Kick-off memo: double-spindle stone CNC router

Monument and countertop shops carve granite and marble in matching pairs, and today they need two machines for it. We will offer one router with two spindles working side by side. Plan on 60 a year.

What it has to do:
- Reach: 880 mm across for each spindle, 1,300 mm for both together, 2,500 mm along and 500 mm up and down.
- Work: slabs of 1,200 x 2,200 mm and blocks 450 mm thick, up to 2,000 kg. They come in from the front, lifted no higher than 550 mm. Customers own M12 T-bolts for 14 mm slots (DIN 650).
- Cutting: at least 4.5 kW and 20,000 rpm at each spindle, with tools up to 1 kg. Allow 500 N of push per tool; the tip may yield 0.25 mm.
- Rapid moves: 8 m/min level, 2.5 m/min vertical.
- Floor space: 3,900 x 2,600 mm. Mass: under 2,000 kg without the control cabinet, which is our standard one and stands apart.
- Supply: 380 V three-phase, 12 kW in all.
- Duty: two shifts in water and abrasive slurry. Cutting water is reused, and its grit must not return to the tools.
- Lubrication by hand from one place.
- A head must not fall when power fails. Bonding follows IEC 60204-1.
- Drives can be serviced on site without opening a water line.

Factory cost should stay under 16,000 euros, spindles included and cabinet excluded.

We are an ordinary machine builder: sheet-metal, welding, machining, painting and assembly shops, with a heat-treater nearby. Foundries, forges, moulders, extruders, gear cutters, board makers and the usual component dealers supply the rest.

---

**Two spindles inside 2.6 metres**

The reach fixes the heads first. If each covers 880 mm and both together cover 1,300, they stand 1,300 − 880 = 420 apart. I put both on one saddle. Two separate saddles would allow other spacings, but they cost a second cross drive. Giving each head the full 1,300 is also tempting, but every millimetre of stroke widens the machine by one. At 880 it is about 2,310 wide over everything, so at 1,300 it would be 2,730, too wide for the floor.

A moving table needs about twice the 2,500 stroke in length, so the gantry moves instead. A gantry on low rails needs uprights over half a metre tall to pass a 450 block. I raise the rails instead, on two side walls 855 high, with the table low between them at 390. The beam's middle is then only 230 above the rail seats. The length adds up as 2,500 of stroke, 433 of gantry box, 279.5 at each end for folded bellows and two 4 mm end plates: 3,500.

**Bed and table under two tonnes**

The bed is welded from S235 tube, with top tubes of 200 x 250 x 5. A casting needs a large pattern for 60 a year. Filling the top tubes with concrete would damp them, but 2 x 0.19 x 0.24 x 3.49 m at 2,400 kg/m³ is about 760 kg, which breaks the mass limit.

Two tonnes of granite 450 thick covers about 1.65 m², so it always bears on at least two cross tubes. Taken harshly, as 10 kN on the middle of one 80 x 80 x 5 tube spanning 1,600, the stress is 10,000 x 1,600 / 4 / 33,500 = about 120 MPa, half of yield.

A solid steel T-slot table would weigh 1.33 x 2.46 x 0.04 m x 7,850 = about 1,000 kg. Four hollow 6063 extrusions do the job, and their edges form three slots. One die serves 240 planks a year.

Welding pulls a bed this long out of line. The steel frame is therefore stress-relieved at 600 °C, with 7 mm vents in the top and side tubes. The stainless tray goes in afterwards. Then all rail and rack seats are milled in one set-up, each with a 4 mm shoulder, so that assembly needs no straightedge.

**Pushing the gantry**

A 25 mm ball screw about 2.6 m long whips near 500 rpm. With a 5 mm lead it would need 1,600 for 8 m/min. So Y and X run on helical racks, with 20-tooth pinions that advance 100 a turn.

The worst Y case has the saddle at one end of its stroke. The near rack then takes 74% of the 1,000 N cutting push, which is 738 N. At 1 m/s² it also moves about 286 kg, by my mass estimates. Together that is 1,024 N against 1,100 N rated per side, which leaves 76 N for friction. A NEMA 34 stepper of 8.5 N m directly on the pinion would give 8.5 / 0.0159 = 534 N even at standstill. A 90:18 belt reducer brings the need down to 1,100 x 0.0159 / 5 = 3.5 N m at 500 rpm for 10 m/min. Servos with planetary gearboxes would be neater, but the cost aim rules out three of them.

The pinion overhangs its lower bearing by 45, and the bearings stand 46 apart. With the tooth's radial force included, the lower 6004 carries 1,180 x 91 / 46 = 2.3 kN. Helix thrust and belt pull add a little, which makes about half its static rating of 5 kN, and most of it at the drive's 1,900 N peak. On its dynamic rating of 9.4 kN, (9.4 / 2.5)³ gives 53 million turns, about 8,800 hours at 100 rpm and rated push. The same reducer serves left, right and cross. It slides 1.5 each way, and two nuts on a jack stud hold the mesh while the lid is off.

X has one drive for both heads. A 1,000 N cut leaves 100 N for friction and for gentle acceleration of roughly 232 kg. Without a cut, 1 m/s² takes only 232 of its 1,100 N.

**Keeping the tip still**

The beam is a 150 x 300 x 8 tube over a 1,720 span. With 1,000 N pushing along the bed it bends 1,000 x 1,720³ / (48 x 210,000 x 2.74e7) = 0.02 mm. With the tips 709 below its middle, twist adds about 0.04.

The slide matters more. The tip hangs 613 below the lower guide blocks. A plain 200 x 25 steel plate, bending only between those blocks and the upper spindle clamp, gives 500 x (613³ − 369³) / (3 x 210,000 x 260,000) = 0.55 mm. Aluminium would give three times that. Two welded ribs, 10 x 54, run in a channel of the Z base and raise the section to about 2.06e6 mm⁴, so the same bend falls to 0.07. I estimate the whole slide at 4.6 N/µm, or 0.11 mm at 500 N.

Z uses a 25 x 5 ball screw. Its need is 600 N of weight plus 500 N of cut, against 3,000 N rated, which takes 3,000 x 0.005 / (2π x 0.9) = 2.7 N m. The slide would run the screw back with 0.48 N m, so the motor has a 4 N m power-off brake. A motor in line above the screw would make the machine some 160 taller. I hang it behind the base on a 1:1 belt.

The Z bases, saddle and shelf are 6061 plate, routed. At 60 to 120 a year a casting pattern would not pay, and light plates spare the X drive. Covers are 1.5 mm sheet, laser-cut or turret-punched and bent.

**Water, grit and leads**

Water falls into a 304 tray. Grit settles behind a 20 mm weir, which holds back about 110 litres, and clear water spills into a sunken well. The pump draws there through a 0.15 mm strainer. Bellows close the guideways before and behind the gantry, beside the saddle and above each slide.

Cables from a socket plate on the left wall and the 16 mm hose from the pump run through two drag chains of 110 radius. Flexible loops drop from each cover to its spindle. A hand oiler on the left skirt feeds 16 blocks, three pinions and two ball nuts through metering distributors.

I buy the spindles (5.5 kW, 24,000 rpm, ER25), rails, racks, screws, motors, belts, chains and valves.

**Building and servicing it**

The bed is levelled on six feet, then takes table, rails and racks. The beam is bolted and dowelled to its feet and lowered onto the Y blocks. Bench-built reducers follow, and each is set to its rack. Then come saddle, shelf and cross drive, the Z units, the spindles, the lines and last the covers.

Top and back of each Z cover lift off as one lid after four screws. Each Z pulley has a single flange, so the belt slips on. A reducer's lid lifts with its motor, and no water line is opened.

**Check against the brief**

- Reach: met at 880, 1,300, 2,500 and 500. The tip stops 1 mm above the bare table with the drawn tool, so through-cuts need a board under the stone.
- Slab and block: met. The table is 1,326 x 2,460, and 501 is clear under the raised tip.
- 2,000 kg: the cross tubes carry it by the sum above; planks, welds and sag are to be tested.
- Loading height: met, 462 over the rollers. These are four 50 mm castors for slabs; a 2,000 kg block must be lifted over them.
- T-bolts: met, slots 14 wide with 24 x 10 below, for heads of 22 x 8.
- Spindles: met, 5.5 kW (4.5 each while both run) and 24,000 rpm. Tools of 1 kg are not shown: the speed that the spindle's bearings and collet allow them must be had from its maker before release.
- Push: not shown. With 500 N at each tool, only 76 N is left for friction along the bed and 100 N across. The drag of blocks, bellows and chains must be worked out before release, and stronger motors fitted if it is more; then to be tested.
- Tip yield: not shown. The sums above give about 0.17 mm, without every joint and without the give of pinion shafts, belts and steppers. These have to be added up, then tested.
- Rapids: designed for 10 and 3 m/min; motor torque at speed is to be tested.
- Floor: met, 3,503 x about 2,310, and about 3,600 long with the gantry fully forward, where a jet hose overhangs.
- Mass: budgeted at 1,500 kg, but my sum of assemblies is nearer 1,680. Both are under 2,000; to be weighed.
- Supply: missed. On nameplates, spindles 11 kW, pump 0.37 and stepper supply 1.44 make 12.8 kW before losses and the chiller that cools the spindles. I therefore set the inverters to limit each spindle to the 4.5 kW asked while both run. Then 12 − 9 − 0.37 − 1.44 = 1.19 kW is left for all losses and the chiller, but at a usual efficiency of 85% the spindles alone lose 9 / 0.85 − 9 = 1.6 kW. Before release, more efficient spindles and a smaller stepper supply must bring the whole, chiller included, under 12 kW. The spindles' efficiency, the supply's size and the chiller's draw have still to be worked out.
- Slurry over two shifts, and grit in the returned water: to be tested. The strainer passes grit under 0.15 mm, so how much of that settles at the pump's flow must first be worked out, and a finer filter fitted if too little does.
- Lubrication: met, one oiler.
- Falling head: met for power failure, missed for a broken belt. The brake sits on the motor, so a broken belt lets the slide run down to its bumper. The belt must be inspected at each service. Before release the brake must also move to the screw itself and close as soon as the belt breaks, since it stands open while the drive has power. Its room, its seat and what senses the break have still to be worked out: only about 30 is free above the screw, and this brake is 42 long. Neither this change nor the more efficient spindles and smaller stepper supply are in the model yet: it still has the brake on the motor, and the spindles and stepper supply counted above.
- Bonding: leads reach bed, gantry, saddle and slides; to be tested.
- Service: met for motors, belts and brakes; hoses over the left and cross drives are pushed aside, not opened. A ball screw comes out only with its slide taken off, and whether the hoses then reach is to be tested.
- Cost: not costed; parts and shop hours must be summed against the 16,000 euros before release. Steppers with belt reducers, one shared saddle, one reducer design used three times and plate instead of castings serve it.

Two more points stay open. The steppers have no encoders, so a lost step shows only at the next homing. They must get encoders that stop the machine, which the model lacks so far. And the heads keep their 420 spacing, so pieces carved as a pair can be no wider; whether that suits the shops is still to be asked.

design.py (build123d, millimetres) builds the pieces and their assembly, and ends with product, the parts list, where each made piece names the folder of its shop programs. Part 1 of 5:

FILE: design.py
"""Double-spindle stone CNC router: welded high-wall bed, gantry, saddle and two Z heads. Strokes X 880, Y 2500, Z 500; the two heads together sweep a width of 1300."""
import math
from contextlib import contextmanager

from build123d import *


UP, DOWN, FRONT, BACK, LEFT, RIGHT = (0, 0, 1), (0, 0, -1), (0, -1, 0), (0, 1, 0), (-1, 0, 0), (1, 0, 0)
SIDES = (-1, 1)
STAND, HANG = (Align.CENTER, Align.CENTER, Align.MIN), (Align.CENTER, Align.CENTER, Align.MAX)

# Metric threads (ISO 261), their tap drills, clearance holes and counterbores (diameter, depth)
PITCH = {3: 0.5, 4: 0.7, 5: 0.8, 6: 1, 8: 1.25, 10: 1.5, 12: 1.75, 20: 2.5}
CORE = {3: 2.5, 4: 3.3, 5: 4.2, 6: 5, 8: 6.8, 10: 8.5, 20: 17.5}
CLEAR = {3: 3.4, 4: 4.5, 5: 5.5, 6: 6.6, 8: 9, 10: 11, 12: 13}
SINK = {6: (11, 7), 8: (14, 9), 10: (18, 11)}
CAP_HEAD = {3: (5.5, 2.5), 5: (8.5, 4), 6: (10, 5), 8: (13, 6), 10: (16, 8)}  # ISO 4762: head, key
BUTTON_HEAD = {3: (5.7, 1.65, 2), 4: (7.6, 2.2, 2.5), 5: (9.5, 2.75, 3), 6: (10.5, 3.3, 4)}  # ISO 7380: head, height, key
NUT = {3: (5.5, 2.4), 5: (8, 4.7), 6: (10, 5.2), 8: (13, 6.8), 12: (18, 10.8), 20: (30, 10)}  # ISO 4032, M20 ISO 4035: across flats, height
NYLOC = {3: (5.2, 4), 5: (7.5, 6.2), 6: (9.4, 7)}  # ISO 10511: crown, height
PLAIN_WASHER = (8.4, 16, 1.6)  # ISO 7089 M8
GLAND = (36, 35, 10, 41)  # M32: across flats, height, thread, nut across flats
DOWEL_D, DOWEL_L, DOWEL_PILOT, DOWEL_TIGHT, DOWEL_SLIP = 8, 24, 7.8, 7.98, 8.02
DOWEL_PROUD = 10
LEAD_IN = 0.5
SHEET, BEND_R = 1.5, 1.5  # all covers

# Travels, and where the axes stand
Y_TRAVEL, Y_HOME = 2500, -240
X_REACH, HEAD_PITCH, SADDLE_X = 1300, 420, -20
X_TRAVEL = X_REACH - HEAD_PITCH
Z_TRAVEL, Z_HOME = 500, 455
Y_RANGE = (Y_HOME, Y_HOME + Y_TRAVEL)
X_RANGE = (-X_TRAVEL / 2 - SADDLE_X, X_TRAVEL / 2 - SADDLE_X)
Z_RANGE = (Z_HOME - Z_TRAVEL, Z_HOME)
HEAD_X = [SADDLE_X + s * HEAD_PITCH / 2 for s in SIDES]

# Bed
BED_L = 3500
WALL_IN, WALL_W, WALL_TOP = 800, 200, 855
WALL_X, WALL_OUT = WALL_IN + WALL_W / 2, WALL_IN + WALL_W
TUBE_WALL, LIGHT_WALL, TUBE_R = 5, 4, 8
TOP_TUBE_H, SIDE_TUBE_H, SIDE_TUBE_Z = 250, 120, 210
VENT_D = 7  # in the undersides of the closed tubes, to let their air out in the furnace
END_T, SKIRT_Z, SILL_Z, END_TOP = 4, 30, 340, 976
SOLE_L, SOLE_T = 246, 20
POST_Y = (END_T + WALL_W / 2, BED_L / 2, BED_L - END_T - WALL_W / 2)
POST_Z = (SKIRT_Z + SOLE_T, WALL_TOP - TOP_TUBE_H)
SIDE_TUBE_L = POST_Y[1] - POST_Y[0] - WALL_W
FLARE_Z, FLARE_ANGLE, GUSSET_TIP = 315, 10, 17
FLARE = math.tan(math.radians(FLARE_ANGLE))
PANEL_T, PANEL_Z = 2, (318, 642)
LINER_X = WALL_IN - PANEL_T
CROSS_TUBE, CROSS_PITCH = 80, 540
CROSS_Y = [BED_L / 2 + k * CROSS_PITCH for k in range(-3, 4)]
TRAY_T, TRAY_Z, TRAY_L = 2, SIDE_TUBE_Z + TUBE_R + CROSS_TUBE, (BED_L - 2 * END_T) / 3
DRAIN_D, DRAIN_WALL, DRAIN_L, DRAIN_AT = 50, 2, 120, (500, 200)
DRAIN_CAP = (49, 56, 30)  # bore, outside, depth
# The tray holds 140 litres, 25 deep, in which the grit settles; clear water spills over the rim of a sunken well to the pump.
WELL_D, WELL_DEPTH, WEIR_H = 150, 100, 20
STANDPIPE_AT, STANDPIPE_Z = (-420, 190), (260, 390)  # takes the pump's lines through the tray, above the water
PUMP_LINES = {"Hose": (16, 8, -740), "Lead": (8, -12, -690)}  # diameter, its place in the standpipe, x under the bed
CLIP_BAND, CLIP_LEG, CLIP_REACH = 2, 1.6, 8  # P-clips
BEARER_W, BEARER_H, BEARER_L, BEARER_WALL, BEARER_R = 60, 50, 1340, 6, 9
BEARER_TOP = TRAY_Z + TRAY_T + BEARER_H
RIM_W, RIM_H, RIM_WALL, RIM_R = 80, 50, 6, 9
GUIDE_W, GUIDE_WALL, GUIDE_Y, GUIDE_Z = 20, 2, 95, (430, 595)
CAP_D, CAP_RELIEF = 92, 1.5
CAP_SCREWS = ((50, 670), (50, 820))
FOOT_M, FOOT_D, FOOT_H, FOOT_STUD = 20, 80, 18, 70

# Table: four planks, whose edges form three T-slots for M12 bolts (DIN 650, 14 wide)
TABLE_Y, TABLE_L, PLANK_H = 90, 2460, 40
TABLE_Z = BEARER_TOP + PLANK_H
SLOT_PITCH, SLOT_W, SLOT_LIP, SLOT_UNDER = 335, 14, 13, 24
SLOT_ROOM, SLOT_FLOOR, SLOT_SEAM, SLOT_ENTRY = 10, 4, 1, 30  # water drains through the floor's seam, and a bolt's head drops in at the front
PLANK_SKIN, PLANK_WEB, PLANK_CELLS = 5, 4, 5
PLANK_X = [k * SLOT_PITCH for k in (-1.5, -0.5, 0.5, 1.5)]
PLANK_SCREW_X = 122
ROLLER_X, ROLLER_D, ROLLER_W, ROLLER_H = (-480, -160, 160, 480), 50, 24, 72
ROLLER_BASE, ROLLER_HOLES = (70, 60, 3), (52, 44)
STONE, STONE_X, STONE_Y = (350, 240, 45), (-200, 220), 305
SLAB, SLAB_AT = (200, 820, 25), (455, 930)
STRAP, STRAP_SLOT, HEEL = (110, 40, 12), 45, (40, 15)
T_BOLT_HEAD, T_BOLT_L, CLAMP_PITCH, CLAMP_GRIP = (22, 8), 100, 140, 25
PUMP_X, PUMP_HOLES, PUMP_AXIS = -195, 130, 65
PUMP_GLAND = (-60, 0, PUMP_AXIS + 80)  # where its lead leaves the terminal box
PUMP_OUTLET, PUMP_SUCTION, STRAINER = (75, 170), 135, (64, 70, 30)  # strainer: diameter, height, over the well's floor
DRAIN_TRAY_Y, WELL_Y = BED_L - END_T - TRAY_L / 2, CROSS_Y[5] + PUMP_SUCTION
WELL_Z = TRAY_Z + TRAY_T - WELL_DEPTH

# Profile rails: width, height, waist, screw, hole, counterbore diameter and depth
RAILS = {25: (23, 22, 16.6, 6, 7, 11, 9), 20: (20, 17.5, 14.6, 5, 6, 9.5, 8.5)}
RAIL_PITCH = 60
# Their blocks: height, gap, width, body, length, steel length, holes along and across, thread depth
BLOCKS = {25: (40, 5.5, 48, 48, 84, 58, 35, 35, 8), 20: (30, 4.6, 63, 42, 77.5, 50.5, 40, 53, 10)}
OIL_NIPPLE = (6, 8, 7)  # on one end of each block: diameter, length, under its top
# Bed and beam are stress-relieved at 600 C after welding, the bed before its tray goes in. Their rail seats, rack seats and pads are then milled and tapped in line, the seats with a datum shoulder.
RAIL_SEAT, SHOULDER = (50, 15), 4

# Helical rack and pinion, module 1.5, 19.53 degrees: 100 a turn
MODULE, PINION_TEETH, RACK_PITCH, BACKLASH = 1.5, 20, 5, 0.03
HELIX = math.acos(MODULE * math.pi / RACK_PITCH)
PRESSURE = math.atan(math.tan(math.radians(20)) / math.cos(HELIX))
PINION_R = PINION_TEETH * RACK_PITCH / (2 * math.pi)
RACK, RACK_HOLES, RACK_HOLE_BACK, RACK_SEAT_Y = 20, 125, 11, (-16, 9)
RACK_DROP = 45  # from the reducer's face to the rack's seat

# Y axis
Y_RAIL_X, Y_RAIL_L, Y_RACK_L, Y_PINION_X, Y_PINION_Y = 860, 2940, 2600, 940, 860
GANTRY_Y, FOOT_L, FOOT_T, FOOT_X, Y_BLOCK_PITCH = 740, 430, 20, (793, 1012), 330
FOOT_Z = WALL_TOP + RAIL_SEAT[1] + BLOCKS[25][0]
FOOT_TOP = FOOT_Z + FOOT_T
Y_RACK_Z = FOOT_TOP - RACK_DROP
Y_MID = sum(Y_RANGE) / 2
LUG, LUG_HOLE, LUG_X = (70, 40, 15), 60, 915
BUFFER_D, BUFFER_H, BUFFER_STUD = 20, 15, 12
DOG = (45, 30, 15)
SWITCH, SWITCH_HOLES, SWITCH_GAP = (35, 18), (23, 11), 3
SWITCH_SPACER = (20, 20, 10)  # brings the whole sensing face down beside its dog
Y_SWITCH = (963, 560)
SHAFT_HOLE, MESH_WAY = 45, 4  # a pinion comes down so far beside its rack

GUARD, GUARD_X, GUARD_TAB, GUARD_SCREWS = (54, 32.5), (-11, 28), 19, ((8, -38), (8, 38))  # round each pinion

# Oil: a hand oiler feeds five metering distributors, and these every guide block, pinion and ball nut
OIL_D, OIL_PITCH, OIL_OUTLET, OILER_PORTS = 4, 11, 10, (39, 12, 6)  # the oiler's five ports: middle, pitch, length
Y_OIL_AT, Y_OIL_HOLES = (920, 1040), ((893, 600), (Y_PINION_X, 600))
X_OIL_AT, X_OIL_HOLES = (55, 100), ((55, 33), (0, 125))
OIL_WAY, GUARD_OIL_Z = 14, -12

# Beam and X axis
BEAM_Y, BEAM_D, BEAM_H, BEAM_L, BEAM_WALL, BEAM_R = 615, 150, 300, 1920, 8, 12
PAD_L, PAD_T, PAD_X, PAD_BOLTS, PAD_DOWELS = 130, 20, 880, 90, 100
BEAM_Z = FOOT_TOP + PAD_T
BEAM_TOP, BEAM_BACK = BEAM_Z + BEAM_H, BEAM_Y + BEAM_D
BEAM_END_T = 6
BEAM_WAY, BEAM_BUSH = (690, 990), (14, 20, 26)  # the right side's leads run through the beam
BEAM_EARTHS = ((600, 1060), (740, 1060))
X_RAIL_L, X_RAIL_Z, X_BLOCK_PITCH = 1500, (990, 1210), 500
X_RACK_L, X_PINION_Y = 1000, 665
X_STOP_Z = sum(X_RAIL_Z) / 2
SADDLE_T, SADDLE_Z = 20, (940, 1285)
SADDLE_Y = BEAM_Y - RAIL_SEAT[1] - BLOCKS[25][0] - SADDLE_T
SHELF_D, SHELF_T, SHELF_SCREWS = 235, 20, (-260, -160, -40, 40, 160, 260)
SHELF_TOP = SADDLE_Z[1] + SHELF_T
X_RACK_Z = SHELF_TOP - RACK_DROP
X_SWITCH = (-280, 735)
SHELF_EARTHS, SPLITTER_AT = ((-140, 205), (-290, 205), (-75, 205)), (-196, 165)
SPLITTER, SPLITTER_PITCH, SPLITTER_SCREWS = (100, 22, 18), 22, 84
STAY_H, STAY_T, STAY_TIP = 120, 15, 10
STAY_FOOT_SCREWS, STAY_BACK_SCREWS = (60, 140), (30, 85)

# End boxes
BOX_X, BOX_FRONT_X, BOX_Z, BOX_CHAMFER = (790, 1135), 815, (902, 1307), 20
BOX_D = FOOT_L + 2 * SHEET
BOX_SLOPE = (35, 1165)  # where the top ends, behind the middle, and the height at which the back begins
BOX_SCREW = (1085, 914)
BOX_LOUVRES = ((-65, 65), 975, 21, 8)  # columns, lowest, pitch, count
LOUVRE = (70, 10, 4)
SKIRT_T, SKIRT_BOTTOM, SKIRT_SCREWS = 3, 810, (-130, 0, 110)
SKIRT_WINDOW = (40, 155, 996, 1066)
OILER_AT, OILER_HOLES = (185, 1080), ((-15, -65), (15, 65))

# Bellows and their end frames
FOLD, FABRIC, FRAME_T = 16, 0.5, 2
Y_BELLOWS_W, Y_BELLOWS_Z, Y_FRAME_SCREWS, Y_FRAME_SILL = 196, (858, 974), 130, 906
Y_FRAME_M, Y_FRAME_SCREW_Z = 4, FOOT_Z + FOOT_T / 2
X_BELLOWS_Y, X_BELLOWS_Z, X_FRAME_SCREWS = 527, (933, 1299), (1030, 1170)
Z_BELLOWS_W, Z_BELLOWS_Y, Z_STRIP_D, Z_STRIP_SCREWS, Z_STRIP_HOLE = 196, (446, 457), 23, 110, 6
CURTAIN_D = Z_BELLOWS_Y[1] - Z_BELLOWS_Y[0]

# Belt reducer, HTD 5M, 5:1; heights from its mounting face
BELT_PITCH, BELT_LAND, BELT_BACK = 5, 0.57, 1.17
BIG_TEETH, SMALL_TEETH, REDUCER_BELT, REDUCER_BELT_W = 90, 18, 110, 25
REDUCER_R, REDUCER_ROOM, REDUCER_NOSE, REDUCER_NOSE_ROOM, REDUCER_CORNER = 91, 76, 50, 24, 12
REDUCER_FLOOR, REDUCER_H, LID_T, MOTOR_SEAT_T, NUT_POCKET = 16, 50, 16, 12, 6.5
REDUCER_BOLT_R, REDUCER_BOLT_ANGLES = 83.5, (60, 120, 240, 300)
REDUCER_DOWELS, LID_SCREWS = ((-83.5, 0), (64, 64)), ((64, -64),)
COLLAR_D, COLLAR_H, PINION_BORE, PULLEY_FLANGE = 25, 3, 15, 1.5
SHAFT_THREAD, WASHER_D, WASHER_T = 12, 18, 1.6
TENSION = 3  # a motor slides so far each way
# The whole reducer slides toward its rack. Two nuts on a jack stud set the mesh to 0.03 of backlash, and keep it while the lid is off; four screws clamp it.
MESH_SET, JACK_X, JACK_LUG, JACK_SCREWS, JACK_STUD, JACK_THREAD = 1.5, 127, (15, 84, 20), 68, 100, 16
BEARING = BEARING_BORE, BEARING_D, BEARING_W, BEARING_RING, BEARING_SHOULDER = 20, 42, 12, 27, 36  # 6004 and 7004
BEARING_TIGHT, BEARING_FREE, JOURNAL = BEARING_D - 0.02, BEARING_D + 0.02, BEARING_BORE + 0.01  # N7, G6 and k6
PINION_KEY, PULLEY_KEY = (5, 3, 25), (6, 3.5, 25)  # DIN 6885: width, depth in the shaft, length
PINION_HUB, HUB_PRESS = (26, 10), 0.02  # pinion and big pulley are pressed on, over keys without play
MOTOR_S, MOTOR_L, MOTOR_HOLES, MOTOR_PILOT, MOTOR_FLANGE, MOTOR_SHAFT = 86, 118, 69.6, 73, 9, (14, 37)  # NEMA 34
BRAKE_D, BRAKE_L = 84, 42

# Z heads
Z_BASE_W, Z_BASE_T, Z_BASE_Z, Z_CHANNEL = 220, 50, (930, 1745), (90, 30)
SADDLE_W = HEAD_PITCH + Z_BASE_W
Z_RAIL_X, Z_RAIL_L, Z_RAIL_Z, Z_BLOCK_Z = 66.5, 780, 1340, (1049, 1222)
Z_BASE_SCREW_X, Z_BASE_SCREWS, Z_BASE_SINK = 99, (965, 1135, 1272), 25
SCREW_Y = SADDLE_Y - Z_BASE_T
Z_SHOULDER, Z_BASE_DOWEL_Z = 3, 1090
SCREW_D, SCREW_LEAD = 25, 5
BALL_NUT, BALL_NUT_FLANGE, BALL_NUT_PCD, BALL_NUT_ANGLES = (40, 41), (62, 48, 10), 51, (0, 45, 135, 180, 225, 315)  # SFU 2505
NUT_BOX, NUT_BOX_SCREWS = (64, 58, 70), (25, 1248)
NUT_BOX_DOWELS = (22, 1268)  # they carry the thrust
BUMPER = (38, 27, 10)
TAIL_W, TAIL_H, TAIL_SEAT, TAIL_SCREWS, TAIL_DOWELS = 42, 50, 12, (14, 30), (19, 41)
TAIL_BEARING, CIRCLIP = (15, 32, 9, 20.4, 27), (14.3, 18.5, 1)  # 6002, and DIN 471 15 x 1
HEAD_DOWELS = (55, 25)
HEAD_PLATE_W, HEAD_PLATE_Y, HEAD_PLATE_T, HEAD_STEP, HEAD_SCREWS = 170, (-32, 158), 40, (48, 30), (13, 38)
Z_TEETH, Z_BELT, Z_BELT_W, Z_PULLEY_HUB = 30, 70, 15, 8
Z_MOTOR_Y = (Z_BELT - Z_TEETH) * BELT_PITCH / 2
RETAINER, RETAINER_PCD, RETAINER_ANGLES, LOCK_NUT = (62, 6), 52, (45, 135, 225, 315), (32, 10)
THRUST_PROUD = 0.2
THRUST_SEAT = 2 * BEARING_W - THRUST_PROUD
Z_PLATE_W, Z_PLATE_T, Z_PLATE_Z, Z_PLATE_SINK = 200, 25, (670, 1280), 9
Z_PLATE_NOTCH = (7, 20, 4.5)
Z_PLATE_Y = SCREW_Y - BLOCKS[20][0] - Z_PLATE_T
RIB_X, RIB_T, RIB_D, RIB_TIP, RIB_Z = 28, 10, 54, 12, (680, 830, 1100, 1185)
RIB_LAND = (68, 2, 1195)
NUT_BOX_Z = Z_PLATE_Z[1] - NUT_BOX[2]
TAIL_Z = NUT_BOX_Z - BALL_NUT_FLANGE[2] + Z_RANGE[0] - BUMPER[2] - TAIL_H
SCREW_FOOT = TAIL_Z + TAIL_BEARING[2] + 1
SCREW_SHOULDER = Z_BASE_Z[1] + HEAD_STEP[1] - THRUST_SEAT
FLAG, FLAG_X, FLAG_SCREWS = (72, 20, 3), -104, (-92, -76)
SLIDE_EARTH = (0, 900)
MANIFOLD, MANIFOLD_Z, MANIFOLD_SCREWS = (76, 22, 18), 1155, 60
COVER_Y, COVER_D, COVER_TOP, COVER_BOTTOM, COVER_RIM = 440, 405, 1845, 1430, 9.5
COVER_SLOPE, COVER_BAND, COVER_RIM_Z, COVER_STRIP = (255, 155), 69, 1270, (22, 86)
COVER_LOUVRES = ((210,), 1477, 17, 15)
COVER_SCREW_Y, COVER_SCREWS = 505, (1050, 1490, 1690)
COVER_SEAM, COVER_GAP, COVER_TIE, TIE_SCREWS, REAR_TIE_Z = 25, 0.5, (30, 3), (160, 8), 1447
GLAND_M, GLAND_AT, HOSE_AT, LEAD_HOLE = 32, (567, 1462), (611, 1450.5), (580, 1577)
HOSE_GROMMET, LEAD_GROMMET = (28, 35, 42), (7, 10, 13)  # bore, hole, rim

# Spindle, 5.5 kW, ER25, and what surrounds it
SPINDLE_Y, SPINDLE_D, SPINDLE_L, NOSE_Z, NOSE = 340, 125, 350, 505, (100, 80, 80, 18)
NECK, FLATS = 15, (30, 12)  # the shaft stands out of the nose, with flats for a spanner: across, long
COLLET_NUT, TOOL_D, TIP_Z = (42, 25), 6, 436
SPINDLE_PLUG_Y, NIPPLES = 22, (36, 10)
CLAMP_H, CLAMP_Z, CLAMP_SLIT, CLAMP_NOTCH, CLAMP_BOLTS, PINCH_X = 50, (700, 805), 3, (56, 38, 10), (60, 13), 73.5
SHROUD_W, SHROUD_Y, SHROUD_Z, SHROUD_CHAMFER, SHROUD_SCREW_Y = 170, (-80, 65), (607, 957), 18, 52
SHROUD_PANEL, LID_SLOT = (128, 200), (96, -2)
VALVE_X, VALVE_Y, VALVE_Z, VALVE_D, VALVE_L, TAB = 106, -12, 754, 26, 70, (42, 36, 3)
TEE_Z, HOSE_D, HOSE_BORE, HOSE_R, BARB_D, BARB_L = 1002, 16, 10, 50, 10.4, 18
CONDUIT_D, HOSE_CLIP_W = 21, 7
# The loop from each cover to its slide: the conduit, the clear hose beside it, and the thin tubes tied behind them
CONDUIT = ((190, 540, 1457), (245, 470, 1399), (240, 420, 1291), (178, 380, 1234), (67, 362, 1162))
CLEAR_HOSE = ((192, 582, 1444), (254, 492, 1392), (250, 432, 1278), (182, 374, 1214), (68, 335, 1140))
BUNDLE = {"hose": (18.5, 0), -1: (4.4, -13.8), 1: (11, -9.4), "oil": (11, 6.3)}  # from the conduit's middle
WATER_D, CABLE_TIE, TIES = 8, (4.8, 1.2), (0, 3)
BEAD_D, BEAD_PITCH = 19, 16
# The four segmented hoses as they are bent, from under each valve
JETS = (((0, 0, -40), (-12, -50, -66), (-20, -125, -68), (-22, -172, -80), (6, -162, -97), (38, -135, -106)),
        ((0, 0, -30), (32, 0, -66), (76, 10, -120), (84, 8, -185), (84, -5, -240), (112, 0, -256)),
        ((0, 0, -40), (-20, -18, -85), (-70, -58, -140), (-135, -68, -205), (-185, -68, -250), (-212, -68, -268)),
        ((0, 0, -30), (10, 20, -75), (30, 95, -135), (29, 105, -205), (16, 45, -250), (-42, -4, -284)))

# Drag chains, 35 x 100 inside, and their trays
CHAIN_W, CHAIN_H, CHAIN_SIDE, CHAIN_BAR, CHAIN_PITCH, CHAIN_R = 120, 50, 10, 3, 56, 110
CHAIN_END, CHAIN_END_T, CHAIN_END_HOLES = 60, 3, 50
CHANNEL = (140, 40, 3)
Y_CHANNEL_Y, Y_CHANNEL_Z, Y_ARM_Y = (1440, 3300), 490, 690
X_CHANNEL_X, X_CHANNEL_Z, X_ARM_X = (-690, 700), 990, -100
ARM_T, ARM_REACH, ARM_SCREWS = 4, 110, 36
Y_CHAIN_X, X_CHAIN_Y = -WALL_OUT - PANEL_T - CHANNEL[0] / 2, BEAM_BACK + CHANNEL[0] / 2
CHAIN_RISE = CHANNEL[2] + 2 * CHAIN_R + CHAIN_H
CHAIN_SPARE = 50
SOCKET_M, SOCKET_PLATE, UNIONS, UNION_M, EARTH_STUD = 28, (200, 4), ((-44, 24), (44, 24)), 14, (0, 24)
SOCKETS = {"Motor": ((-34, 66), (34, 66)), "Spindle": ((-34, 118), (34, 118)), "Pump": ((-34, 170),), "Control": ((34, 170),)}
LUG_T, LUG_L, LUG_BARREL = 1.7, 23, 5.5  # ring terminal, 6 mm2, M6
BOARD, BOARD_HOLES, BOARD_AT, BOARD_SEAT = (110, 80, 1.6), (100, 70), (660, 1180), 8
CASE, CASE_WALL, CASE_LID, CASE_EARS, CASE_SCREWS = (180, 120, 46), 3, 4, 192, (166, 106)  # the board's sealed box
CASE_LEADS = {"left": 4, "trunk": 8, "right": 4, "cross": 4, "brake 1": 5, "z1": 4, "brake 2": 5, "z2": 4}  # a gland for each, in this order
CASE_GLAND_PITCH, CASE_GLAND_Z, CASE_GLAND_L = 20, 32, 20


def at(point, out=UP):
    """A place whose z points out of the face."""
    return Location(Plane(point, z_dir=out))


def lay(origin, x=RIGHT, z=UP):
    return Location(Plane(origin, x_dir=x, z_dir=z))


def row(pitch, count):
    return [(k - (count - 1) / 2) * pitch for k in range(count)]


def grid(along, across, x=0, y=0):
    return [(x + u * along / 2, y + v * across / 2) for u in SIDES for v in SIDES]


def polar(radius, angles):
    return [(radius * math.cos(math.radians(a)), radius * math.sin(math.radians(a))) for a in angles]


def level(points, z):
    return [(x, y, z) for x, y in points]


def rail_holes(length):
    return row(RAIL_PITCH, length // RAIL_PITCH)


def rack_holes(length):
    return row(RACK_HOLES, round(length / RACK_HOLES))


def pitch_radius(teeth):
    return teeth * BELT_PITCH / (2 * math.pi)


def centre_distance(first, second, belt):
    r1, r2, c = pitch_radius(first), pitch_radius(second), belt * BELT_PITCH / 4
    for _ in range(40):
        a = math.asin((r1 - r2) / c)
        c = (belt * BELT_PITCH - r1 * (math.pi + 2 * a) - r2 * (math.pi - 2 * a)) / (2 * math.cos(a))
    return c


REDUCER_C = centre_distance(BIG_TEETH, SMALL_TEETH, REDUCER_BELT)
REDUCER_BOLTS = polar(REDUCER_BOLT_R, REDUCER_BOLT_ANGLES)
PULLEY_Z = REDUCER_FLOOR + COLLAR_H


# Features
def drilled(points, out, d, depth):
    with Locations(*[at(p, out) for p in points]):
        Cylinder(d / 2, depth, align=HANG, mode=Mode.SUBTRACT)


def tapped(points, out, m, depth):
    """A blind thread, with the tap drill three pitches deeper."""
    drilled(points, out, m, depth)
    drilled(points, out, CORE[m], depth + 3 * PITCH[m])


def counterbored(points, out, m, depth, sink=None):
    drilled(points, out, CLEAR[m], depth)
    drilled(points, out, SINK[m][0], sink or SINK[m][1])


def seat(points, out, d, depth):
    """A bore that fits, with its lead-in."""
    drilled(points, out, d, depth)
    with Locations(*[at(p, out) for p in points]):
        Cone(d / 2, d / 2 + LEAD_IN, LEAD_IN, align=HANG, mode=Mode.SUBTRACT)


def dowel_holes(points, out, d, past=2):
    """Blind and reamed: DOWEL_TIGHT where the pin is pressed in, DOWEL_SLIP where its proud end enters. The drill goes `past` the reamer."""
    depth = DOWEL_L - DOWEL_PROUD if d == DOWEL_TIGHT else DOWEL_PROUD + 1
    seat(points, out, d, depth)
    drilled(points, out, DOWEL_PILOT, depth + past)


def block(x, y, z, mode=Mode.ADD):
    """A box between two values on each axis."""
    with Locations((sum(x) / 2, sum(y) / 2, sum(z) / 2)):
        Box(abs(x[1] - x[0]), abs(y[1] - y[0]), abs(z[1] - z[0]), mode=mode)


def span(size, middle=0):
    return middle - size / 2, middle + size / 2


# Sketches
def outline(points, plane=Plane.XY):
    return plane * Face(Wire.make_polygon([(x, y, 0) for x, y in points]))


def tube_section(w, h, wall, r):
    with BuildSketch(Plane.YZ) as section:
        RectangleRounded(w, h, r)
        RectangleRounded(w - 2 * wall, h - 2 * wall, r - wall, mode=Mode.SUBTRACT)
    return section.sketch


def channel_section(w, h, wall):
    with BuildSketch(Plane.YZ) as section:
        Rectangle(w, h, align=(Align.CENTER, Align.MIN))
        with Locations((0, wall)):
            Rectangle(w - 2 * wall, h, align=(Align.CENTER, Align.MIN), mode=Mode.SUBTRACT)
    return section.sketch


def bent_section(points, t, r, plane):
    """Sheet of thickness t inside a line that turns left at each corner, with the inner radius r."""
    ways = [(Vector(b) - Vector(a)).normalized() for a, b in zip(points, points[1:])]
    left = [Vector(-w.Y, w.X) for w in ways]
    mitres = [left[0], *((a + b) / (1 + a.dot(b)) for a, b in zip(left, left[1:])), left[-1]]
    outer, inner = [Vector(p) for p in points], [Vector(p) + m * t for p, m in zip(points, mitres)]
    with BuildSketch(plane) as section:
        with BuildLine():
            FilletPolyline(*outer, radius=r + t)
            FilletPolyline(*inner, radius=r)
            Line(outer[0], inner[0])
            Line(outer[-1], inner[-1])
        make_face()
    return section.sketch


def wrapped(circles, z=0):
    """The outline that a band takes round circles (x, y, r), given anticlockwise."""
    turns = []
    for (x, y, r), (u, v, q) in zip(circles, circles[1:] + circles[:1]):
        turns.append(math.atan2(v - y, u - x) - math.acos((r - q) / math.hypot(u - x, v - y)))
    on = lambda c, a: (c[0] + c[2] * math.cos(a), c[1] + c[2] * math.sin(a))
    with BuildSketch(Plane.XY.offset(z)) as sketch:
        with BuildLine():
            for k, c in enumerate(circles):
                a, b = turns[k - 1], turns[k]
                ThreePointArc(on(c, a), on(c, a + (b - a) % math.tau / 2), on(c, b))
                Line(on(c, b), on(circles[(k + 1) % len(circles)], b))
        make_face()
    return sketch.sketch


def profile(points):
    """Half a section (radius, height), to revolve about z."""
    return outline(points, Plane.XZ)


def louvre_hood():
    length, width, high = LOUVRE
    with BuildPart() as hood:
        extrude(profile([(-length / 2, -SHEET), (length / 2, -SHEET), (length / 2, 0), (length / 2 - high, high), (high - length / 2, high), (-length / 2, 0)]), width / 2, both=True)
        extrude(outline([(-width / 2, -SHEET), (width / 2, -SHEET), (width / 2, 0), (-width / 2, high)], Plane.YZ), length, both=True, mode=Mode.INTERSECT)
    return hood.part


def louvre_places(columns, lowest, pitch, count):
    return [(x, lowest + k * pitch) for x in columns for k in range(count)]


def louvres(places):
    """Pressed out of a sheet whose face lies on z = 0; they open toward -y."""
    hood = louvre_hood()
    with Locations(*level(places, 0)):
        add(hood)
    with Locations(*level(places, -SHEET)):
        add(hood, mode=Mode.SUBTRACT)


# ---------------------------------------------------------------- the bed
def make_end_plate():
    knee = FLARE_Z + END_T / math.sin(math.radians(FLARE_ANGLE))
    half = [(WALL_OUT + (knee - SKIRT_Z) * FLARE, SKIRT_Z), (WALL_OUT, knee), (WALL_OUT, END_TOP), (WALL_IN, END_TOP), (WALL_IN, SILL_Z)]
    with BuildPart() as plate:
        extrude(outline(half + [(-x, y) for x, y in reversed(half)]), END_T, dir=UP)
        drilled([(s * WALL_X + x, Y_FRAME_SCREW_Z, END_T) for s in SIDES for x in span(Y_FRAME_SCREWS)], UP, Y_FRAME_M, END_T)
    return plate.part


def make_top_tube():
    length = BED_L - 2 * END_T
    with BuildPart() as tube:
        extrude(tube_section(WALL_W, TOP_TUBE_H, TUBE_WALL, TUBE_R), length / 2, both=True)
        for s in SIDES:
            drilled([(y - BED_L / 2, s * WALL_W / 2, z - WALL_TOP + TOP_TUBE_H / 2) for y, z in CAP_SCREWS], (0, s, 0), 5, TUBE_WALL)
        drilled([(x, 0, -TOP_TUBE_H / 2) for x in row((POST_Y[1] - POST_Y[0]) / 2, 5)], DOWN, VENT_D, TUBE_WALL)  # three vent the posts, and two lead out between them
    return tube.part


def make_post():
    with BuildPart() as post:
        extrude(tube_section(WALL_W, WALL_W, LIGHT_WALL, TUBE_R), (POST_Z[1] - POST_Z[0]) / 2, both=True)
    return post.part


def make_side_tube():
    with BuildPart() as tube:
        extrude(tube_section(WALL_W, SIDE_TUBE_H, LIGHT_WALL, TUBE_R), SIDE_TUBE_L / 2, both=True)
        drilled([(0, 0, -SIDE_TUBE_H / 2)], DOWN, VENT_D, LIGHT_WALL)
    return tube.part


def make_cross_tube():
    with BuildPart() as tube:
        extrude(tube_section(CROSS_TUBE, CROSS_TUBE, TUBE_WALL, TUBE_R), WALL_IN, both=True)
        drilled([(x + d / 2 + CLIP_REACH, 0, -CROSS_TUBE / 2) for d, _, x in PUMP_LINES.values()], DOWN, 5, TUBE_WALL)
    return tube.part


def make_sole_plate():
    with BuildPart() as sole:
        Box(SOLE_L, WALL_W, SOLE_T)
        drilled([((WALL_W - SOLE_L) / 2, 0, SOLE_T / 2)], UP, FOOT_M, SOLE_T)
    return sole.part


def make_leg_gusset():
    high = FLARE_Z - POST_Z[0]
    with BuildPart() as gusset:
        extrude(outline([(0, 0), (high * FLARE, 0), (GUSSET_TIP * FLARE, high - GUSSET_TIP), (0, high - GUSSET_TIP)]), END_T)
    return gusset.part


def make_leg_flare():
    with BuildPart() as flare:
        block((0, round((FLARE_Z - SKIRT_Z) / math.cos(math.radians(FLARE_ANGLE)))), span(WALL_W), (0, END_T))
    return flare.part


def make_wall_panel():  # two to a wall, as the laser's table is shorter than the bed
    with BuildPart() as panel:
        Box(BED_L / 2 - END_T, PANEL_Z[1] - PANEL_Z[0], PANEL_T, align=Align.MIN)
    return panel.part


def make_rear_liner():
    with BuildPart() as liner:
        Box(BED_L / 2, WALL_TOP - TUBE_R - SILL_Z, PANEL_T, align=Align.MIN)
    return liner.part


def make_front_liner():
    with BuildPart() as liner:
        add(make_rear_liner())
        drilled([(y, z - SILL_Z, PANEL_T) for y, z in CAP_SCREWS], UP, 7, PANEL_T)
    return liner.part


def make_tray():
    high = SILL_Z - TRAY_Z
    with BuildPart() as tray:
        extrude(bent_section([(-WALL_IN, high), (-WALL_IN, 0), (WALL_IN, 0), (WALL_IN, high)], TRAY_T, TRAY_T, Plane.XZ), TRAY_L / 2, both=True)
    return tray.part


def make_drain_tray():
    with BuildPart() as tray:
        add(make_tray())
        drilled([(*DRAIN_AT, TRAY_T)], UP, DRAIN_D - 2 * DRAIN_WALL, TRAY_T)
        drilled([(*STANDPIPE_AT, TRAY_T)], UP, DRAIN_D + 0.3, TRAY_T)
        drilled([(PUMP_X, WELL_Y - DRAIN_TRAY_Y, TRAY_T)], UP, WELL_D + 0.3, TRAY_T)
    return tray.part


def make_tray_end():  # so that only stainless steel stands in the water
    with BuildPart() as end:
        block(span(2 * (WALL_IN - TRAY_T)), (0, SILL_Z - TRAY_Z - TRAY_T), (0, TRAY_T))
        fillet(end.edges().filter_by(Axis.Z).group_by(Axis.Y)[0], TRAY_T)
    return end.part


def pipe(d, length):
    with BuildPart() as tube:
        Cylinder(d / 2, length, align=STAND)
        Hole(d / 2 - DRAIN_WALL)
    return tube.part


def make_drain_spigot():  # capped in use; takes a 50 mm hose to empty the tray or the well
    return pipe(DRAIN_D, DRAIN_L)


def make_standpipe():
    return pipe(DRAIN_D, STANDPIPE_Z[1] - STANDPIPE_Z[0])


def make_pump_well():
    return pipe(WELL_D, WELL_DEPTH + WEIR_H)


def make_well_floor():
    with BuildPart() as floor:
        Cylinder(WELL_D / 2, TRAY_T, align=STAND)
        Hole(DRAIN_D / 2 - DRAIN_WALL)
    return floor.part


def bearer(holes):
    with BuildPart() as tube:
        extrude(tube_section(BEARER_W, BEARER_H, BEARER_WALL, BEARER_R), BEARER_L / 2, both=True)
        drilled([(x, 0, BEARER_H / 2) for x in holes], UP, 6, BEARER_WALL)
    return tube.part


def make_table_bearer():
    return bearer([x + s * PLANK_SCREW_X for x in PLANK_X for s in SIDES])


def make_pump_bearer():
    return bearer(span(PUMP_HOLES, PUMP_X))


def make_rear_rim():
    with BuildPart() as rim:
        extrude(tube_section(RIM_W, RIM_H, RIM_WALL, RIM_R), LINER_X, both=True)
    return rim.part


def make_front_rim():
    with BuildPart() as rim:
        add(make_rear_rim())
        drilled([p for x in ROLLER_X for p in level(grid(*ROLLER_HOLES, x), RIM_H / 2)], UP, 6, RIM_WALL)
    return rim.part


def make_splash_guide():  # a splash board drops into the pair
    with BuildPart() as guide:
        extrude(channel_section(GUIDE_W, GUIDE_W, GUIDE_WALL), (GUIDE_Z[1] - GUIDE_Z[0]) / 2, both=True)
    return guide.part


def rail_seat(length):
    with BuildPart() as bar:
        Box(length, *RAIL_SEAT, align=STAND)
        block(span(length), (-RAIL_SEAT[0] / 2, -RAILS[25][0] / 2), (0, RAIL_SEAT[1] + SHOULDER))
        drilled([(x, 0, RAIL_SEAT[1]) for x in rail_holes(length)], UP, 6, RAIL_SEAT[1])
    return bar.part


def make_y_rail_seat():
    return rail_seat(Y_RAIL_L)


def make_x_rail_seat():
    return rail_seat(X_RAIL_L)


def rack_seat(length, high):
    """The rack's screws lie on x, and its back against the shoulder."""
    with BuildPart() as bar:
        block(span(length), RACK_SEAT_Y, (0, high))
        block(span(length), (RACK_SEAT_Y[0], RACK_HOLE_BACK + MODULE - RACK), (0, high + SHOULDER))
    return bar.part


def make_y_rack_seat():
    high = Y_RACK_Z - WALL_TOP
    with BuildPart() as bar:
        add(rack_seat(Y_RACK_L, high))
        tapped([(x, 0, high) for x in rack_holes(Y_RACK_L)], UP, 6, 14)
    return bar.part


def make_x_rack_seat():
    high = X_RACK_Z - BEAM_TOP
    with BuildPart() as bar:
        add(rack_seat(X_RACK_L, high))
        drilled([(x, 0, high) for x in rack_holes(X_RACK_L)], UP, 6, high)
    return bar.part


def make_stop_lug():
    with BuildPart() as lug:
        Box(*LUG, align=(Align.MIN, Align.CENTER, Align.MAX))
        drilled([(LUG_HOLE, 0, 0)], UP, 6, LUG[2])
    return lug.part


def make_home_dog():
    with BuildPart() as dog:
        Box(*DOG)
    return dog.part


def make_switch_spacer():
    with BuildPart() as spacer:
        Box(*SWITCH_SPACER, align=STAND)
        drilled([(0, y, SWITCH_SPACER[2]) for y in span(SWITCH_HOLES[1])], UP, CLEAR[3], SWITCH_SPACER[2])
    return spacer.part


def chain_channel(ends, fixed):
    with BuildPart() as channel:
        extrude(channel_section(*CHANNEL), ends[1] - ends[0])
        drilled([(fixed - ends[0], y, CHANNEL[2]) for y in span(CHAIN_END_HOLES)], UP, CLEAR[6], CHANNEL[2])
    return channel.part


def make_y_chain_tray():
    return chain_channel(Y_CHANNEL_Y, Y_ARM_Y + Y_MID)


def make_x_chain_tray():
    return chain_channel(X_CHANNEL_X, X_ARM_X)


def make_socket_plate():
    high, t = SOCKET_PLATE
    with BuildPart() as plate:
        block(span(CHANNEL[0]), (0, high), (0, t))
        fillet(plate.edges().filter_by(Axis.Z).group_by(Axis.Y)[-1], 6)
        drilled([p for places in SOCKETS.values() for p in level(places, t)], UP, SOCKET_M + 0.5, t)
        drilled([(*EARTH_STUD, t)], UP, CLEAR[6], t)
        drilled(level(UNIONS, t), UP, UNION_M + 0.5, t)
    return plate.part


def make_wall_cap():
    half, high, zone = (WALL_W + PANEL_T) / 2 + SHEET, END_TOP + SHEET - PANEL_Z[1], SHEET + BEND_R
    with BuildPart() as cap:
        extrude(bent_section([(-half, CAP_D), (-half, -SHEET), (half, -SHEET), (half, CAP_D)], SHEET, BEND_R, Plane.XY), high - zone - CAP_RELIEF, dir=UP)
        extrude(bent_section([(CAP_D, high), (-SHEET, high), (-SHEET, 0)], SHEET, BEND_R, Plane.YZ), half - zone - CAP_RELIEF, both=True)
        block(span(2 * (half - SHEET) - 1), (zone, CAP_D), (high - SHEET, high))
        for s in SIDES:
            block((s * half, s * (half - SHEET)), (zone, CAP_D), (0, high))
            drilled([(s * half, y + BEND_R, z - PANEL_Z[1]) for y, z in CAP_SCREWS], (s, 0, 0), 6.5, SHEET)
    return cap.part


def plank_cells():
    """Middle and width of each hollow in a table plank."""
    pitch = (SLOT_PITCH - SLOT_UNDER - PLANK_WEB) / PLANK_CELLS
    return row(pitch, PLANK_CELLS), pitch - PLANK_WEB


def slot_entries():
    with BuildSketch(Plane.XY.offset(PLANK_H)) as entries:
        with Locations(*[(0, y) for y in span(SLOT_PITCH)]):
            RectangleRounded(2 * SLOT_ENTRY, SLOT_UNDER, 5)
    return entries.sketch


def make_table_plank():
    middles, wide = plank_cells()
    with BuildPart() as plank:
        with BuildSketch(Plane.YZ) as section:
            Rectangle(SLOT_PITCH - SLOT_UNDER, PLANK_H, align=(Align.CENTER, Align.MIN))
            with Locations((0, PLANK_H)):
                Rectangle(SLOT_PITCH - SLOT_W, SLOT_LIP, align=(Align.CENTER, Align.MAX))
            with Locations((0, PLANK_H - SLOT_LIP - SLOT_ROOM)):
                Rectangle(SLOT_PITCH - SLOT_SEAM, SLOT_FLOOR, align=(Align.CENTER, Align.MAX))
            fillet(section.vertices(), 1)
            with Locations(*[(y, PLANK_H / 2) for y in middles]):
                RectangleRounded(wide, PLANK_H - 2 * PLANK_SKIN, 2, mode=Mode.SUBTRACT)
        extrude(amount=TABLE_L)
        extrude(slot_entries(), -SLOT_LIP - 2, mode=Mode.SUBTRACT)
        screws = [(y - TABLE_Y, s * PLANK_SCREW_X) for y in CROSS_Y[:5] for s in SIDES]
        drilled(level(screws, PLANK_H), UP, SINK[6][0], PLANK_SKIN)
        drilled(level(screws, PLANK_SKIN), UP, CLEAR[6], PLANK_SKIN)
    return plank.part


def make_clamp_strap():
    with BuildPart() as strap:
        with BuildSketch():
            RectangleRounded(*STRAP[:2], 5)
            SlotOverall(STRAP_SLOT, CLEAR[12], mode=Mode.SUBTRACT)
        extrude(amount=STRAP[2])
    return strap.part


def make_heel_block():
    with BuildPart() as heel:
        Box(STONE[2], *HEEL)
    return heel.part


# ---------------------------------------------------------------- the gantry
def make_beam():
    with BuildPart() as beam:
        extrude(tube_section(BEAM_D, BEAM_H, BEAM_WALL, BEAM_R), BEAM_L / 2, both=True)
        drilled([(x, -BEAM_D / 2, Y_OIL_AT[1] - BEAM_Z - BEAM_H / 2) for s in SIDES for x in span(MANIFOLD_SCREWS, s * Y_OIL_AT[0])], FRONT, 5, BEAM_WALL)
    return beam.part


def make_beam_pad():
    with BuildPart() as pad:
        Box(PAD_L, BEAM_D, PAD_T, align=STAND)
        drilled(level(grid(PAD_BOLTS, PAD_BOLTS), 0), DOWN, 10, PAD_T)
        seat([(0, y, 0) for y in span(PAD_DOWELS)], DOWN, DOWEL_TIGHT, PAD_T)
    return pad.part


def make_beam_end():
    with BuildPart() as plate:
        Box(BEAM_BACK - X_BELLOWS_Y, X_BELLOWS_Z[1] - X_BELLOWS_Z[0], BEAM_END_T, align=Align.MIN)
        for places, d in (([BEAM_WAY], BEAM_BUSH[1]), (BEAM_EARTHS, 6), ([(y, BOARD_AT[1]) for y in span(CASE_EARS, BOARD_AT[0])], 4)):
            drilled([(y - X_BELLOWS_Y, z - X_BELLOWS_Z[0], BEAM_END_T) for y, z in places], UP, d, BEAM_END_T)
        drilled([(SADDLE_Y + SADDLE_T / 2 - X_BELLOWS_Y, z - X_BELLOWS_Z[0], BEAM_END_T) for z in X_FRAME_SCREWS], UP, 5, BEAM_END_T)
    return plate.part


def gantry_foot(side):
    place = lambda points, z: [(side * (x - Y_RAIL_X), y - GANTRY_Y, z) for x, y in points]
    beam = BEAM_Y + BEAM_D / 2
    with BuildPart() as foot:
        block([side * (x - Y_RAIL_X) for x in FOOT_X], span(FOOT_L), (0, FOOT_T))
        counterbored([p for y in span(Y_BLOCK_PITCH, GANTRY_Y) for p in place(grid(*BLOCKS[25][6:8], Y_RAIL_X, y), FOOT_T)], UP, 6, FOOT_T)
        counterbored(place(grid(PAD_BOLTS, PAD_BOLTS, PAD_X, beam), 0), DOWN, 10, FOOT_T)
        seat(place([(PAD_X, y) for y in span(PAD_DOWELS, beam)], FOOT_T), UP, DOWEL_SLIP, FOOT_T)
        drilled(place([(Y_PINION_X, Y_PINION_Y)], FOOT_T), UP, SHAFT_HOLE, FOOT_T)
        drilled(place([(Y_PINION_X + x, Y_PINION_Y + y) for x, y in REDUCER_BOLTS], FOOT_T), UP, 8, FOOT_T)
        tapped(place([(Y_SWITCH[0] + SWITCH_HOLES[0], y) for y in span(SWITCH_HOLES[1], Y_SWITCH[1])], 0), DOWN, 3, 8)
        for s in SIDES:
            tapped(place([(x, GANTRY_Y + s * FOOT_L / 2) for x in span(Y_FRAME_SCREWS, WALL_X)], FOOT_T / 2), (0, s, 0), Y_FRAME_M, 10)
        tapped(place([(Y_PINION_X + x, Y_PINION_Y + y) for x, y in GUARD_SCREWS], 0), DOWN, 4, 10)
        tapped(place([(FOOT_X[0], GANTRY_Y + y) for y in SKIRT_SCREWS], FOOT_T / 2), (-side, 0, 0), 5, 11)
        tapped(place([(FOOT_X[1], Y_PINION_Y)], FOOT_T - JACK_LUG[2] / 2), (side, 0, 0), 8, JACK_THREAD + 2)
        drilled(place(Y_OIL_HOLES, FOOT_T), UP, OIL_WAY, FOOT_T)
        if side < 0:
            tapped(place([(FOOT_X[1], y) for y in span(ARM_SCREWS, Y_ARM_Y)], FOOT_T / 2), LEFT, 6, 14)
    return foot.part


def make_left_gantry_foot():
    return gantry_foot(-1)


def make_right_gantry_foot():
    return gantry_foot(1)


def make_gantry_skirt():
    front, back, beam = -FOOT_L / 2, FOOT_L / 2, BEAM_BACK + 3 - GANTRY_Y
    top = BOX_Z[1] - 2 * SHEET
    with BuildPart() as skirt:
        with BuildSketch():
            Polygon((front, SKIRT_BOTTOM), (back, SKIRT_BOTTOM), (back, BOX_SLOPE[1] - 2 * SHEET), (BOX_SLOPE[0], top), (beam, top), (beam, FOOT_TOP), (front, FOOT_TOP), align=None)
            with Locations((sum(SKIRT_WINDOW[:2]) / 2, sum(SKIRT_WINDOW[2:]) / 2)):
                RectangleRounded(SKIRT_WINDOW[1] - SKIRT_WINDOW[0], SKIRT_WINDOW[3] - SKIRT_WINDOW[2], 8, mode=Mode.SUBTRACT)
        extrude(amount=SKIRT_T)
        drilled([(x, Y_FRAME_SCREW_Z, SKIRT_T) for x in SKIRT_SCREWS], UP, CLEAR[5], SKIRT_T)
        drilled([(OILER_AT[0] + x, OILER_AT[1] + y, SKIRT_T) for x, y in OILER_HOLES], UP, CLEAR[5], SKIRT_T)
    return skirt.part


def make_right_box_hood():
    """Front, top and back of the end box; x from the wall's middle, z from the box's lower edge."""
    inner, outer, high = BOX_X[0] - WALL_X, BOX_X[1] - SHEET - WALL_X, BOX_Z[1] - BOX_Z[0]
    edge, knee = BOX_X[1] - BOX_CHAMFER - WALL_X, BOX_SLOPE[1] - BOX_Z[0]
    slope = Vector(0, BOX_D / 2 - BOX_SLOPE[0], knee - high).normalized()
    with BuildPart() as hood:
        extrude(bent_section([(BOX_D / 2, 0), (BOX_D / 2, knee), (BOX_SLOPE[0], high), (-BOX_D / 2, high), (-BOX_D / 2, 0)], SHEET, BEND_R, Plane.YZ.offset(inner)), outer - inner, dir=RIGHT)
        block((inner, BOX_FRONT_X - WALL_X), (-BOX_D, BOX_SLOPE[0] - 5), (0, high), Mode.SUBTRACT)
        block((edge, outer), (-BOX_D, BOX_SLOPE[0] + 5), (high - 4, high), Mode.SUBTRACT)
        extrude(outline([(outer, high - 4 - outer + edge), (outer, high), (edge, high), (edge, high - 4)], Plane.XZ.offset(BOX_D / 2)), 5, both=True, mode=Mode.SUBTRACT)
        extrude(outline([(edge, -3), (outer, -3), (outer, 42), (edge, 8)], Plane((0, BOX_SLOPE[0], high), RIGHT, Vector(RIGHT).cross(slope))), 5, both=True, mode=Mode.SUBTRACT)
        block(span(LUG[1], LUG_X - WALL_X), span(2 * BOX_D), (0, FOOT_TOP - BOX_Z[0]), Mode.SUBTRACT)
        for s in SIDES:
            drilled([(x, s * BOX_D / 2, Y_FRAME_SCREW_Z - BOX_Z[0]) for x in span(Y_FRAME_SCREWS)], (0, s, 0), 5.5, SHEET)
        drilled([(BOX_SCREW[0] - WALL_X, -BOX_D / 2, BOX_SCREW[1] - BOX_Z[0])], FRONT, CLEAR[5], SHEET)
    return hood.part


def make_left_box_hood():
    with BuildPart() as hood:
        add(mirror(make_right_box_hood(), Plane.YZ, mode=Mode.PRIVATE))
    return hood.part


def box_side_blank():
    high, lip = BOX_Z[1] - BOX_Z[0] - BOX_CHAMFER, BOX_CHAMFER - 1.1
    knee, shoulder = BOX_SLOPE[1] - BOX_Z[0], high - 4
    reach = BOX_SLOPE[0] + (BOX_D / 2 - BOX_SLOPE[0]) * (BOX_CHAMFER + 4) / (BOX_Z[1] - BOX_SLOPE[1])
    with BuildPart() as side:
        extrude(bent_section([(high + lip, -lip), (high, 0), (0, 0)], SHEET, BEND_R, Plane.YZ.offset(-BOX_D / 2)), BOX_D / 2 + BOX_SLOPE[0], dir=RIGHT)
        extrude(outline([(0, 0), (BOX_D / 2, 0), (BOX_D / 2, knee), (reach, shoulder), (0, shoulder)]), SHEET, dir=DOWN)
    return side.part


def box_louvres():
    return [(x, z - BOX_Z[0]) for x, z in louvre_places(*BOX_LOUVRES)]

def make_right_box_side():
    with BuildPart() as side:
        add(box_side_blank())
        louvres(box_louvres())
    return side.part


def make_left_box_side():
    with BuildPart() as side:
        add(mirror(make_right_box_side(), Plane.YZ, mode=Mode.PRIVATE))
    return side.part


def make_pinion_guard():  # hangs under z = 0, open toward the rack at -x
    (wide, deep), (front, back), relief = GUARD, GUARD_X, SHEET + BEND_R + CAP_RELIEF
    half, tab, plane = wide / 2, wide / 2 + GUARD_TAB, Plane.YZ.offset(front)
    with BuildPart() as guard:
        for line in ([(-half, -deep / 2), (-half, -deep), (half, -deep), (half, -deep / 2)],
                     [(tab, 0), (half - SHEET, 0), (half - SHEET, -deep / 2)], [(SHEET - half, -deep / 2), (SHEET - half, 0), (-tab, 0)]):
            extrude(bent_section(line, SHEET, BEND_R, plane), back - front - relief, dir=RIGHT)
        extrude(bent_section([(front, -deep), (back, -deep), (back, -2)], SHEET, BEND_R, Plane.XZ), half - relief, both=True)
        drilled(level(GUARD_SCREWS, 0), UP, CLEAR[4], SHEET)
        drilled([(0, half, GUARD_OIL_Z)], BACK, OIL_D + 0.5, wide)  # holds the oil tube before the teeth, on either hand
    return guard.part


def chain_arm(drop):
    """Hangs on the edge of a 20 mm plate, at x = 0; its foot carries the chain's moving end."""
    with BuildPart() as arm:
        extrude(bent_section([(0, FOOT_T / 2), (0, -drop), (ARM_REACH, -drop)], ARM_T, ARM_T, Plane.XZ), CHAIN_END / 2, both=True)
        drilled([(ARM_T, y, 0) for y in span(ARM_SCREWS)], RIGHT, CLEAR[6], ARM_T)
        drilled([(x, 0, -drop) for x in span(CHAIN_END_HOLES, CHAIN_W / 2)], DOWN, CLEAR[6], ARM_T)
    return arm.part


def make_y_chain_arm():
    return chain_arm(Y_FRAME_SCREW_Z - Y_CHANNEL_Z - CHAIN_RISE)


def make_x_chain_arm():
    return chain_arm(SHELF_TOP - SHELF_T / 2 - X_CHANNEL_Z - CHAIN_RISE)


def make_y_bellows_frame():
    with BuildPart() as frame:
        block(span(Y_BELLOWS_W), (0, Y_BELLOWS_Z[1] - Y_BELLOWS_Z[0]), (0, FRAME_T))
        block(span(Y_BELLOWS_W - 2 * FOLD), (0, Y_FRAME_SILL - Y_BELLOWS_Z[0]), (0, FRAME_T), Mode.SUBTRACT)
        block(span(BUFFER_D + 10, LUG_X - WALL_X), (0, FOOT_TOP - Y_BELLOWS_Z[0]), (0, FRAME_T), Mode.SUBTRACT)
        drilled([(x, Y_FRAME_SCREW_Z - Y_BELLOWS_Z[0], FRAME_T) for x in span(Y_FRAME_SCREWS)], UP, 4.8, FRAME_T)
    return frame.part


def make_x_bellows_frame():
    high, leg = X_BELLOWS_Z[1] - X_BELLOWS_Z[0], SADDLE_Y + SADDLE_T - X_BELLOWS_Y
    with BuildPart() as frame:
        block((0, leg), (0, high), (0, FRAME_T))
        block((0, BEAM_BACK - X_BELLOWS_Y), (high - FOLD, high), (0, FRAME_T))
        block((FOLD, leg), span(BUFFER_D + 10, X_STOP_Z - X_BELLOWS_Z[0]), (0, FRAME_T), Mode.SUBTRACT)
        drilled([(leg - SADDLE_T / 2, z - X_BELLOWS_Z[0], FRAME_T) for z in X_FRAME_SCREWS], UP, CLEAR[5], FRAME_T)
    return frame.part


def make_z_bellows_strip():
    with BuildPart() as strip:
        block(span(Z_BELLOWS_W), (0, Z_STRIP_D), (0, FRAME_T))
        block(span(RETAINER[0]), (0, CURTAIN_D), (0, FRAME_T), Mode.SUBTRACT)
        drilled([(x, Z_STRIP_HOLE, FRAME_T) for x in span(Z_STRIP_SCREWS)], UP, CLEAR[4], FRAME_T)
    return strip.part


# ---------------------------------------------------------------- the belt reducer, three times
def reducer_outline():
    corner = REDUCER_NOSE - REDUCER_CORNER
    return wrapped([(0, 0, REDUCER_R), (REDUCER_C + corner, -corner, REDUCER_CORNER), (REDUCER_C + corner, corner, REDUCER_CORNER)])


def reducer_room():
    return wrapped([(0, 0, REDUCER_ROOM), (REDUCER_C, 0, REDUCER_NOSE_ROOM)], REDUCER_FLOOR)


def mesh_slots():
    with BuildSketch() as slots:
        with Locations(*REDUCER_BOLTS):
            SlotCenterToCenter(2 * MESH_SET, CLEAR[8])
    return slots.sketch


def make_reducer_housing():
    with BuildPart() as housing:
        extrude(reducer_outline(), REDUCER_H, dir=UP)
        extrude(reducer_room(), REDUCER_H, dir=UP, mode=Mode.SUBTRACT)
        seat([(0, 0, REDUCER_FLOOR)], UP, BEARING_TIGHT, BEARING_W)
        drilled([(0, 0, REDUCER_FLOOR)], UP, BEARING_SHOULDER, REDUCER_FLOOR)
        extrude(mesh_slots(), REDUCER_H, mode=Mode.SUBTRACT)
        dowel_holes(level(REDUCER_DOWELS, REDUCER_H), UP, DOWEL_TIGHT)
        tapped(level(LID_SCREWS, REDUCER_H), UP, 6, 16)
        tapped([(JACK_X, y, 0) for y in span(JACK_SCREWS)], DOWN, 6, 17)
    return housing.part


def make_jack_lug():
    thick, _, high = JACK_LUG
    with BuildPart() as lug:
        Box(*JACK_LUG, align=HANG)
        drilled([(thick / 2, 0, -high / 2)], RIGHT, CLEAR[8], thick)
        drilled([(0, y, 0) for y in span(JACK_SCREWS)], UP, CLEAR[6], high)
    return lug.part


def motor_slots(x, y, turn, width):
    """Slots for a motor's four screws, along the belt."""
    with BuildSketch() as slots:
        with Locations(*grid(MOTOR_HOLES, MOTOR_HOLES, x, y)):
            SlotCenterToCenter(2 * TENSION, width, turn)
    return slots.sketch


def pilot_slot(x, y, turn):
    with BuildSketch() as slot:
        with Locations((x, y)):
            SlotCenterToCenter(2 * TENSION, MOTOR_PILOT + 0.2, turn)
    return slot.sketch


def nut_pockets():
    with BuildSketch() as pockets:
        with Locations(*grid(MOTOR_HOLES, MOTOR_HOLES, REDUCER_C)):
            RectangleRounded(12 + 2 * TENSION, NUT[6][0] + 0.3, 3.5)
    return pockets.sketch


LID_STEP = REDUCER_C - MOTOR_S / 2 - TENSION - 2


def make_reducer_lid():
    with BuildPart() as lid:
        extrude(reducer_outline(), LID_T, dir=UP)
        block((LID_STEP, 2 * REDUCER_C), span(2 * REDUCER_R), (MOTOR_SEAT_T, LID_T), Mode.SUBTRACT)
        seat([(0, 0, 0)], DOWN, BEARING_FREE, BEARING_W + 0.2)
        drilled([(0, 0, 0)], DOWN, BEARING_SHOULDER, BEARING_W + 1.5)
        extrude(pilot_slot(REDUCER_C, 0, 0), LID_T, mode=Mode.SUBTRACT)
        extrude(motor_slots(REDUCER_C, 0, 0, CLEAR[6]), LID_T, mode=Mode.SUBTRACT)
        extrude(nut_pockets(), NUT_POCKET, mode=Mode.SUBTRACT)
        extrude(mesh_slots(), LID_T, mode=Mode.SUBTRACT)
        drilled(level(LID_SCREWS, 0), DOWN, CLEAR[6], LID_T)
        seat(level(REDUCER_DOWELS, 0), DOWN, DOWEL_SLIP, LID_T)
    return lid.part
